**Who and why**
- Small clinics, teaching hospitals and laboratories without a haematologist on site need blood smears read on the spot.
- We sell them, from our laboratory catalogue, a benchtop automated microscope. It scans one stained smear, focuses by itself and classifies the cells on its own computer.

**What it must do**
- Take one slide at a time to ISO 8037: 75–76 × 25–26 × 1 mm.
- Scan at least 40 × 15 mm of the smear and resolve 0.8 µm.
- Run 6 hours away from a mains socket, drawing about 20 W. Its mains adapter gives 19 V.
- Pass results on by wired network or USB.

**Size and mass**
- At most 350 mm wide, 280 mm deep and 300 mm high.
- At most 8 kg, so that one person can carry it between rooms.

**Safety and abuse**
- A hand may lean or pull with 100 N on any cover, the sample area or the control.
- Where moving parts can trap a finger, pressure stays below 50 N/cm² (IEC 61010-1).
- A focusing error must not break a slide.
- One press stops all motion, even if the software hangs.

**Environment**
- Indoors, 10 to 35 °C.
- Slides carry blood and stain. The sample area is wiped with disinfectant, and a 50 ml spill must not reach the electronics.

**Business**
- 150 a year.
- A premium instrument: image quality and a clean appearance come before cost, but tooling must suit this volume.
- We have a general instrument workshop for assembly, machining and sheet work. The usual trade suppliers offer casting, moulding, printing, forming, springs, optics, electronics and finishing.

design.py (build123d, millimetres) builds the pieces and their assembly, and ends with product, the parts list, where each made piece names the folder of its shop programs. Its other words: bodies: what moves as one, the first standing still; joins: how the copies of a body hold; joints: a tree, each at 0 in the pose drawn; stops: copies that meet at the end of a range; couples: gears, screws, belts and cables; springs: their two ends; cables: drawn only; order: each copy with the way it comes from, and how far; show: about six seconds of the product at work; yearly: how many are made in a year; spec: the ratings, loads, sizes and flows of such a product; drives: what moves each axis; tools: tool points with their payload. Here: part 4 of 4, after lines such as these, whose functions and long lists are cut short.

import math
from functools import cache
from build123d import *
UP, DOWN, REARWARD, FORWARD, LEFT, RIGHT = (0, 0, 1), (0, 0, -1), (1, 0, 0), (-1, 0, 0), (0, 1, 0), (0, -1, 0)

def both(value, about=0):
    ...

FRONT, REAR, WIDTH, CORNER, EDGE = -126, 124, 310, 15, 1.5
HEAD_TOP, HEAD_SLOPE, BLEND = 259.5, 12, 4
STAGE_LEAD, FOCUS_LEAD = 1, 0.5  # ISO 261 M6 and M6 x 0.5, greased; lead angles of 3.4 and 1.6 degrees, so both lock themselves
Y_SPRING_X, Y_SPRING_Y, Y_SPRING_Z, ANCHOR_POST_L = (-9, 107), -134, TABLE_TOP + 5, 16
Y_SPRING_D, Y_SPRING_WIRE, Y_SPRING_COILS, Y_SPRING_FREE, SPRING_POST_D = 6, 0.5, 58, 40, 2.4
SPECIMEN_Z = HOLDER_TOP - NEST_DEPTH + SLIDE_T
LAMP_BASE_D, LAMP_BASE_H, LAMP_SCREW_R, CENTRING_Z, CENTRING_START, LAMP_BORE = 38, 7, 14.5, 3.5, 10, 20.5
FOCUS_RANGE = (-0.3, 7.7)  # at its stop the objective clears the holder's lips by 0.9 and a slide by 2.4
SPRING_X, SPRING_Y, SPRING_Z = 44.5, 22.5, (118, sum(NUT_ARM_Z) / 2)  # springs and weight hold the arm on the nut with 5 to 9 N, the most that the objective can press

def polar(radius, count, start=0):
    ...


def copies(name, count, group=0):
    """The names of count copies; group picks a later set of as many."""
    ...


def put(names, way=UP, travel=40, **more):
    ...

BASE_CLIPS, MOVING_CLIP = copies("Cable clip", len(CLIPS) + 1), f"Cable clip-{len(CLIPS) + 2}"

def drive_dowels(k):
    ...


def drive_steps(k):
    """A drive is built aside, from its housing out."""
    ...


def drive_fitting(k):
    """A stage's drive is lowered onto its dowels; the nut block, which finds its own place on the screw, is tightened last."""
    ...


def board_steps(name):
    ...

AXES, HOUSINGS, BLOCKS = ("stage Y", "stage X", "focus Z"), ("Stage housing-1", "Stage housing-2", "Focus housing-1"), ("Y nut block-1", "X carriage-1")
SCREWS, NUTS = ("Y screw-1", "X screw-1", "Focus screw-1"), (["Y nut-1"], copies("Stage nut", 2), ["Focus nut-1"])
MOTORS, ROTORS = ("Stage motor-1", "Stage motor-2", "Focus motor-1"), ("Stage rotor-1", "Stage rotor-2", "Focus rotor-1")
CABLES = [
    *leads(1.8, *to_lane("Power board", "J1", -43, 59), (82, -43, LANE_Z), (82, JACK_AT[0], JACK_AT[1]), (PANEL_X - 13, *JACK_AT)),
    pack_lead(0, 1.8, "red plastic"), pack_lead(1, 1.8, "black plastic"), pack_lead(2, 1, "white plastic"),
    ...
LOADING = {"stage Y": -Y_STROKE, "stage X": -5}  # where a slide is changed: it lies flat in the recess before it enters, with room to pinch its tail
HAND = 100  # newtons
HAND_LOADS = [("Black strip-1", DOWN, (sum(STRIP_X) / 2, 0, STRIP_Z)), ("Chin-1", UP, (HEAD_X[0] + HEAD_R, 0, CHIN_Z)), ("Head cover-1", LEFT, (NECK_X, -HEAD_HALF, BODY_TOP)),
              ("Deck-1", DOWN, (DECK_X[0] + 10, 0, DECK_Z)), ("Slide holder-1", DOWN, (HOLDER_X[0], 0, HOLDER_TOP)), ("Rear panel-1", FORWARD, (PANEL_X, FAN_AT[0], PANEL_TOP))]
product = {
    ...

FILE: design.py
    "couples": [{"follows": f"{AXES[k]} screw", "drive": AXES[k], "ratio": ratio, "between": [SCREWS[k], nut]}
                for k, ratio in enumerate((-360 / STAGE_LEAD, -360 / STAGE_LEAD, 360 / FOCUS_LEAD)) for nut in NUTS[k]],
    # The other five ends of travel are rubber buffers: 1 mm beyond the controller's range on the stage, and 0.5 on the focus, where the nut's end meets it.
    "stops": [{"joint": "focus Z", "at": FOCUS_RANGE[0], "between": ["Nut arm-1", "Stop screw-1"]}],
    "springs": [{"copy": f"Focus spring-{k + 1}", "from": ["frame", [SPRING_X, y, SPRING_Z[0] + SPRING_POST_D / 2]], "to": ["focus carriage", [SPRING_X, y, SPRING_Z[1] - SPRING_POST_D / 2]]} for k, y in enumerate(both(SPRING_Y))]
               + [{"copy": "Y spring-1", "from": ["Y table", [Y_SPRING_X[0] + SPRING_POST_D / 2, Y_SPRING_Y, Y_SPRING_Z]], "to": ["frame", [Y_SPRING_X[1] - SPRING_POST_D / 2, Y_SPRING_Y, Y_SPRING_Z]]}],
    # Rated: the thrust left at full speed on a flat battery, after the nuts' drag. Peak: at rest, at the drivers' set current.
    # Stage Y has that thrust forward only, and the focus upward only; the other way their springs move them.
    "drives": [{"joint": AXES[k], "by": [MOTORS[k], ROTORS[k]], "rated": rated, "peak": peak, "speed": speed, "brake": False}
               for k, (rated, peak, speed) in enumerate(((45, 85, 10), (45, 85, 10), (60, 110, 1)))],
    "tools": [{"on": "Slide holder-1", "at": [0, 0, SPECIMEN_Z], "payload_kg": 0.005}],
    "cables": CABLES,
    "order": [
        {"put": ["Base plate-1"]},
        {"group": "condenser", "steps": [{"put": ["Lamp barrel-1"]}, put("Diffuser-1"), put("Condenser-1"), put("Lens ring-1")]},
        put("LED-1"), put("Lamp base-1"), put(copies("Lamp screw", 3)), put("@condenser"),
        *[put(f"Centring screw-{k + 1}", (x, y, 0), 12) for k, (x, y) in enumerate(polar(1, 3, CENTRING_START))],
        # Every dowel is pressed into its piece before that meets a ball or roller guide, so that no raceway carries the force.
        put(copies("Column dowel", 2) + drive_dowels(0)), put(BASE_CLIPS),
        put(["Y rail-1", "Y block-1"]), put(["Y rail-2", "Y block-2"]), *[put(copies("Y rail screw", 2, k), aside={f"Y block-{k // 2 + 1}": [(-1) ** k * 15, 0, 0]}) for k in range(4)],
        {"group": "table", "steps": [{"put": ["Y table-1"]}, put(copies("Datum pin", 2) + drive_dowels(1)), put("Spring post-5")]}, put("@table", UP, 60), put(copies("Table screw", 8)),
        *drive_steps(0), *drive_fitting(0), put("Anchor post-1"), put("Spring post-6"), put("Y spring-1", UP, 15),
        put(["X rail-1", "X block-1"]), put(copies("X rail screw", 3), aside={"X block-1": [0, 30, 0]}), put(["X rail screw-4", "X rail screw-5"], aside={"X block-1": [0, -30, 0]}),
        *drive_steps(1), *drive_fitting(1),
        put("Drip tray-1"), put(MOVING_CLIP), put(copies("Deck post", 6)),

        put(copies("Board post", 8)), board_steps("Power board"), put("@power board"), board_steps("Motion board"), put("@motion board"), put(copies("Board screw", 8)),
        put("Deck-1"), put(copies("Deck screw", 4)), put(["Slot shield-1", "Deck window-1"]),
        {"group": "holder", "steps": [{"put": ["Slide holder-1"]}, put(copies("Finger pin", 2)), put("Slide finger-1"), put("Finger screw-1")]}, put("@holder"), put(copies("Holder screw", 2)),

        *drive_steps(2),
        {"group": "neck", "steps": [{"put": ["Chin-1"]}, put(copies("Cover insert", 2, 2), REARWARD, 10), put("Dust collar-1")]},
        {"group": "tube", "steps": [{"put": ["Lens tube-1"]}, put("Tube lens-1", DOWN, 15), put("Lens ring-2", DOWN, 15), put("Camera-1", UP, 15)]},
        {"group": "body", "steps": [{"put": ["Focus body-1"]}, put(drive_dowels(2), REARWARD), put(copies("Clamp dowel", 2), FORWARD)]},
        {"group": "head", "steps": [
            {"put": ["Column-1"]}, put(copies("Column dowel", 2, 1), FORWARD), put("Stop nut-1"), put("Stop screw-1"), put("@body", FORWARD), put(copies("Body screw", 4), FORWARD),
            put(["Fixed way-1", "Moving way-1"], FORWARD), put(copies("Fixed way screw", 3, 1), REARWARD), put(["Fixed way-2", "Moving way-2"], FORWARD), put(copies("Fixed way screw", 3), REARWARD),
            put("Focus carriage-1", FORWARD), put(copies("Moving way screw", 6), FORWARD), put(copies("Preload screw", 3), RIGHT, 12),  # the right fixed way is tightened after these
            put(copies("Spring post", 2), REARWARD),
            put("@drive 2", REARWARD, 60), put(copies("Housing screw", 4, 2), REARWARD), put(copies("Nut arm screw", 2), FORWARD),
            put("Focus spring-1", RIGHT, 15), put("Focus spring-2", LEFT, 15), put("Home switch-3", LEFT), put(copies("Switch screw", 2, 2), LEFT), put("Home flag-3", LEFT), put(copies("Flag screw", 2, 2), LEFT),
            put("@neck", FORWARD, 70), put(copies("Chin screw", 2), REARWARD), put("Nosepiece-1", DOWN), put(["Objective-1", "Front lens-1"], DOWN),
            put("Tube clamp-1", FORWARD, 60), put(copies("Clamp screw", 2), FORWARD), put("@tube", UP, 80), put("Pinch screw-1", RIGHT)]},
        put("@head", UP, 80), put(copies("Column screw", 4), DOWN),

        {"group": "cooler", "steps": [{"put": ["Heat sink-1"]}, put("Thermal pad-1", DOWN)]},
        put(copies("Computer post", 4)), put("Computer-1", UP, 80), put(copies("Board screw", 4, 2)), put("@cooler", UP, 80), put(copies("Sink screw", 4)),
        {"group": "panel", "steps": [{"put": ["Rear panel-1"]}, put("Fan-1", FORWARD), put(copies("Panel screw", 4, 1), REARWARD), put("Supply socket-1", REARWARD), put("Socket nut-1", FORWARD)]},
        put("@panel", REARWARD), put(copies("Panel screw", 4), REARWARD),
        {"group": "strap", "steps": [{"put": ["Battery strap-1"]}, put("Battery pad-1", DOWN)]},
        {"group": "tray", "steps": [{"put": ["Battery tray-1"]}, put(copies("Clinch nut", 2), REARWARD, 10)]},
        put("@tray", UP, 90), put(copies("Battery screw", 2)), put(copies("Riser clip", 2), LEFT, 10), put("Battery-1", UP, 100),
        put("@strap", UP, 100), put(copies("Battery screw", 2, 1)), put(copies("Strap screw", 2), FORWARD, 15),
        # The boards lie open until every lead is plugged in; then their roof slides over them, under the deck.
        {"group": "roof", "steps": [{"put": ["Strip carrier-1"]}, put("Spill tray-1"), put("Black strip-1")]}, put("@roof", FORWARD, 90), put(copies("Carrier screw", 4)),
        put(copies("Drain hose", 2), DOWN, 60),
        {"group": "button", "steps": [{"put": ["Button stand-1"]}, put(["Button body-1", "Button cap-1"]), put("Button nut-1", DOWN)]},
        put(copies("Button post", 2), UP, 70), put("@button"), put(copies("Stand screw", 2)),

        {"group": "cover", "steps": [{"put": ["Top shell-1"]}, put(copies("Shell insert", 6) + copies("Cover insert", 4), DOWN), {"put": ["Head cover-1"], "path": [[0, 0, -50], [-6, 0, 0], [0, 0, -210]]}, put(copies("Head screw", 4), DOWN),
                                     put(copies("Low post", 4) + copies("High post", 2), DOWN)]},
        put("Lower skirt-1", DOWN), put(copies("Skirt screw", 4), DOWN), put(copies("Foot", 4), DOWN), put("@cover", UP, 260), put(copies("Shell screw", 6), DOWN), put("Slide-1", RIGHT, 70),
    ],
    "show": [
        {"move": {"focus Z": FOCUS_RANGE[1]}, "seconds": 0.6}, {"move": LOADING, "seconds": 0.6},
        {"move": {"stage Y": -10, "stage X": 30}, "seconds": 0.8}, {"light": True, "seconds": 0.2}, {"move": {"focus Z": 0}, "seconds": 0.6},
        {"move": {"stage X": -18}, "seconds": 0.9}, {"move": {"stage Y": 0}, "seconds": 0.3}, {"move": {"stage X": 30}, "seconds": 0.9},
        {"move": {"stage Y": 10}, "seconds": 0.3}, {"move": {"stage X": -18}, "seconds": 0.9}, {"move": {"stage Y": 0, "stage X": 0}, "seconds": 0.6},
    ],
    "spec": {"size": [REAR - FRONT + 2, WIDTH + 2, HEAD_TOP], "grams": 7200,
             "volts": 19, "watts": 20, "run_hours": 6,
             "loads": [{"on": copy, "newtons": HAND, "way": list(way), "at": list(point)} for copy, way, point in HAND_LOADS]},
}
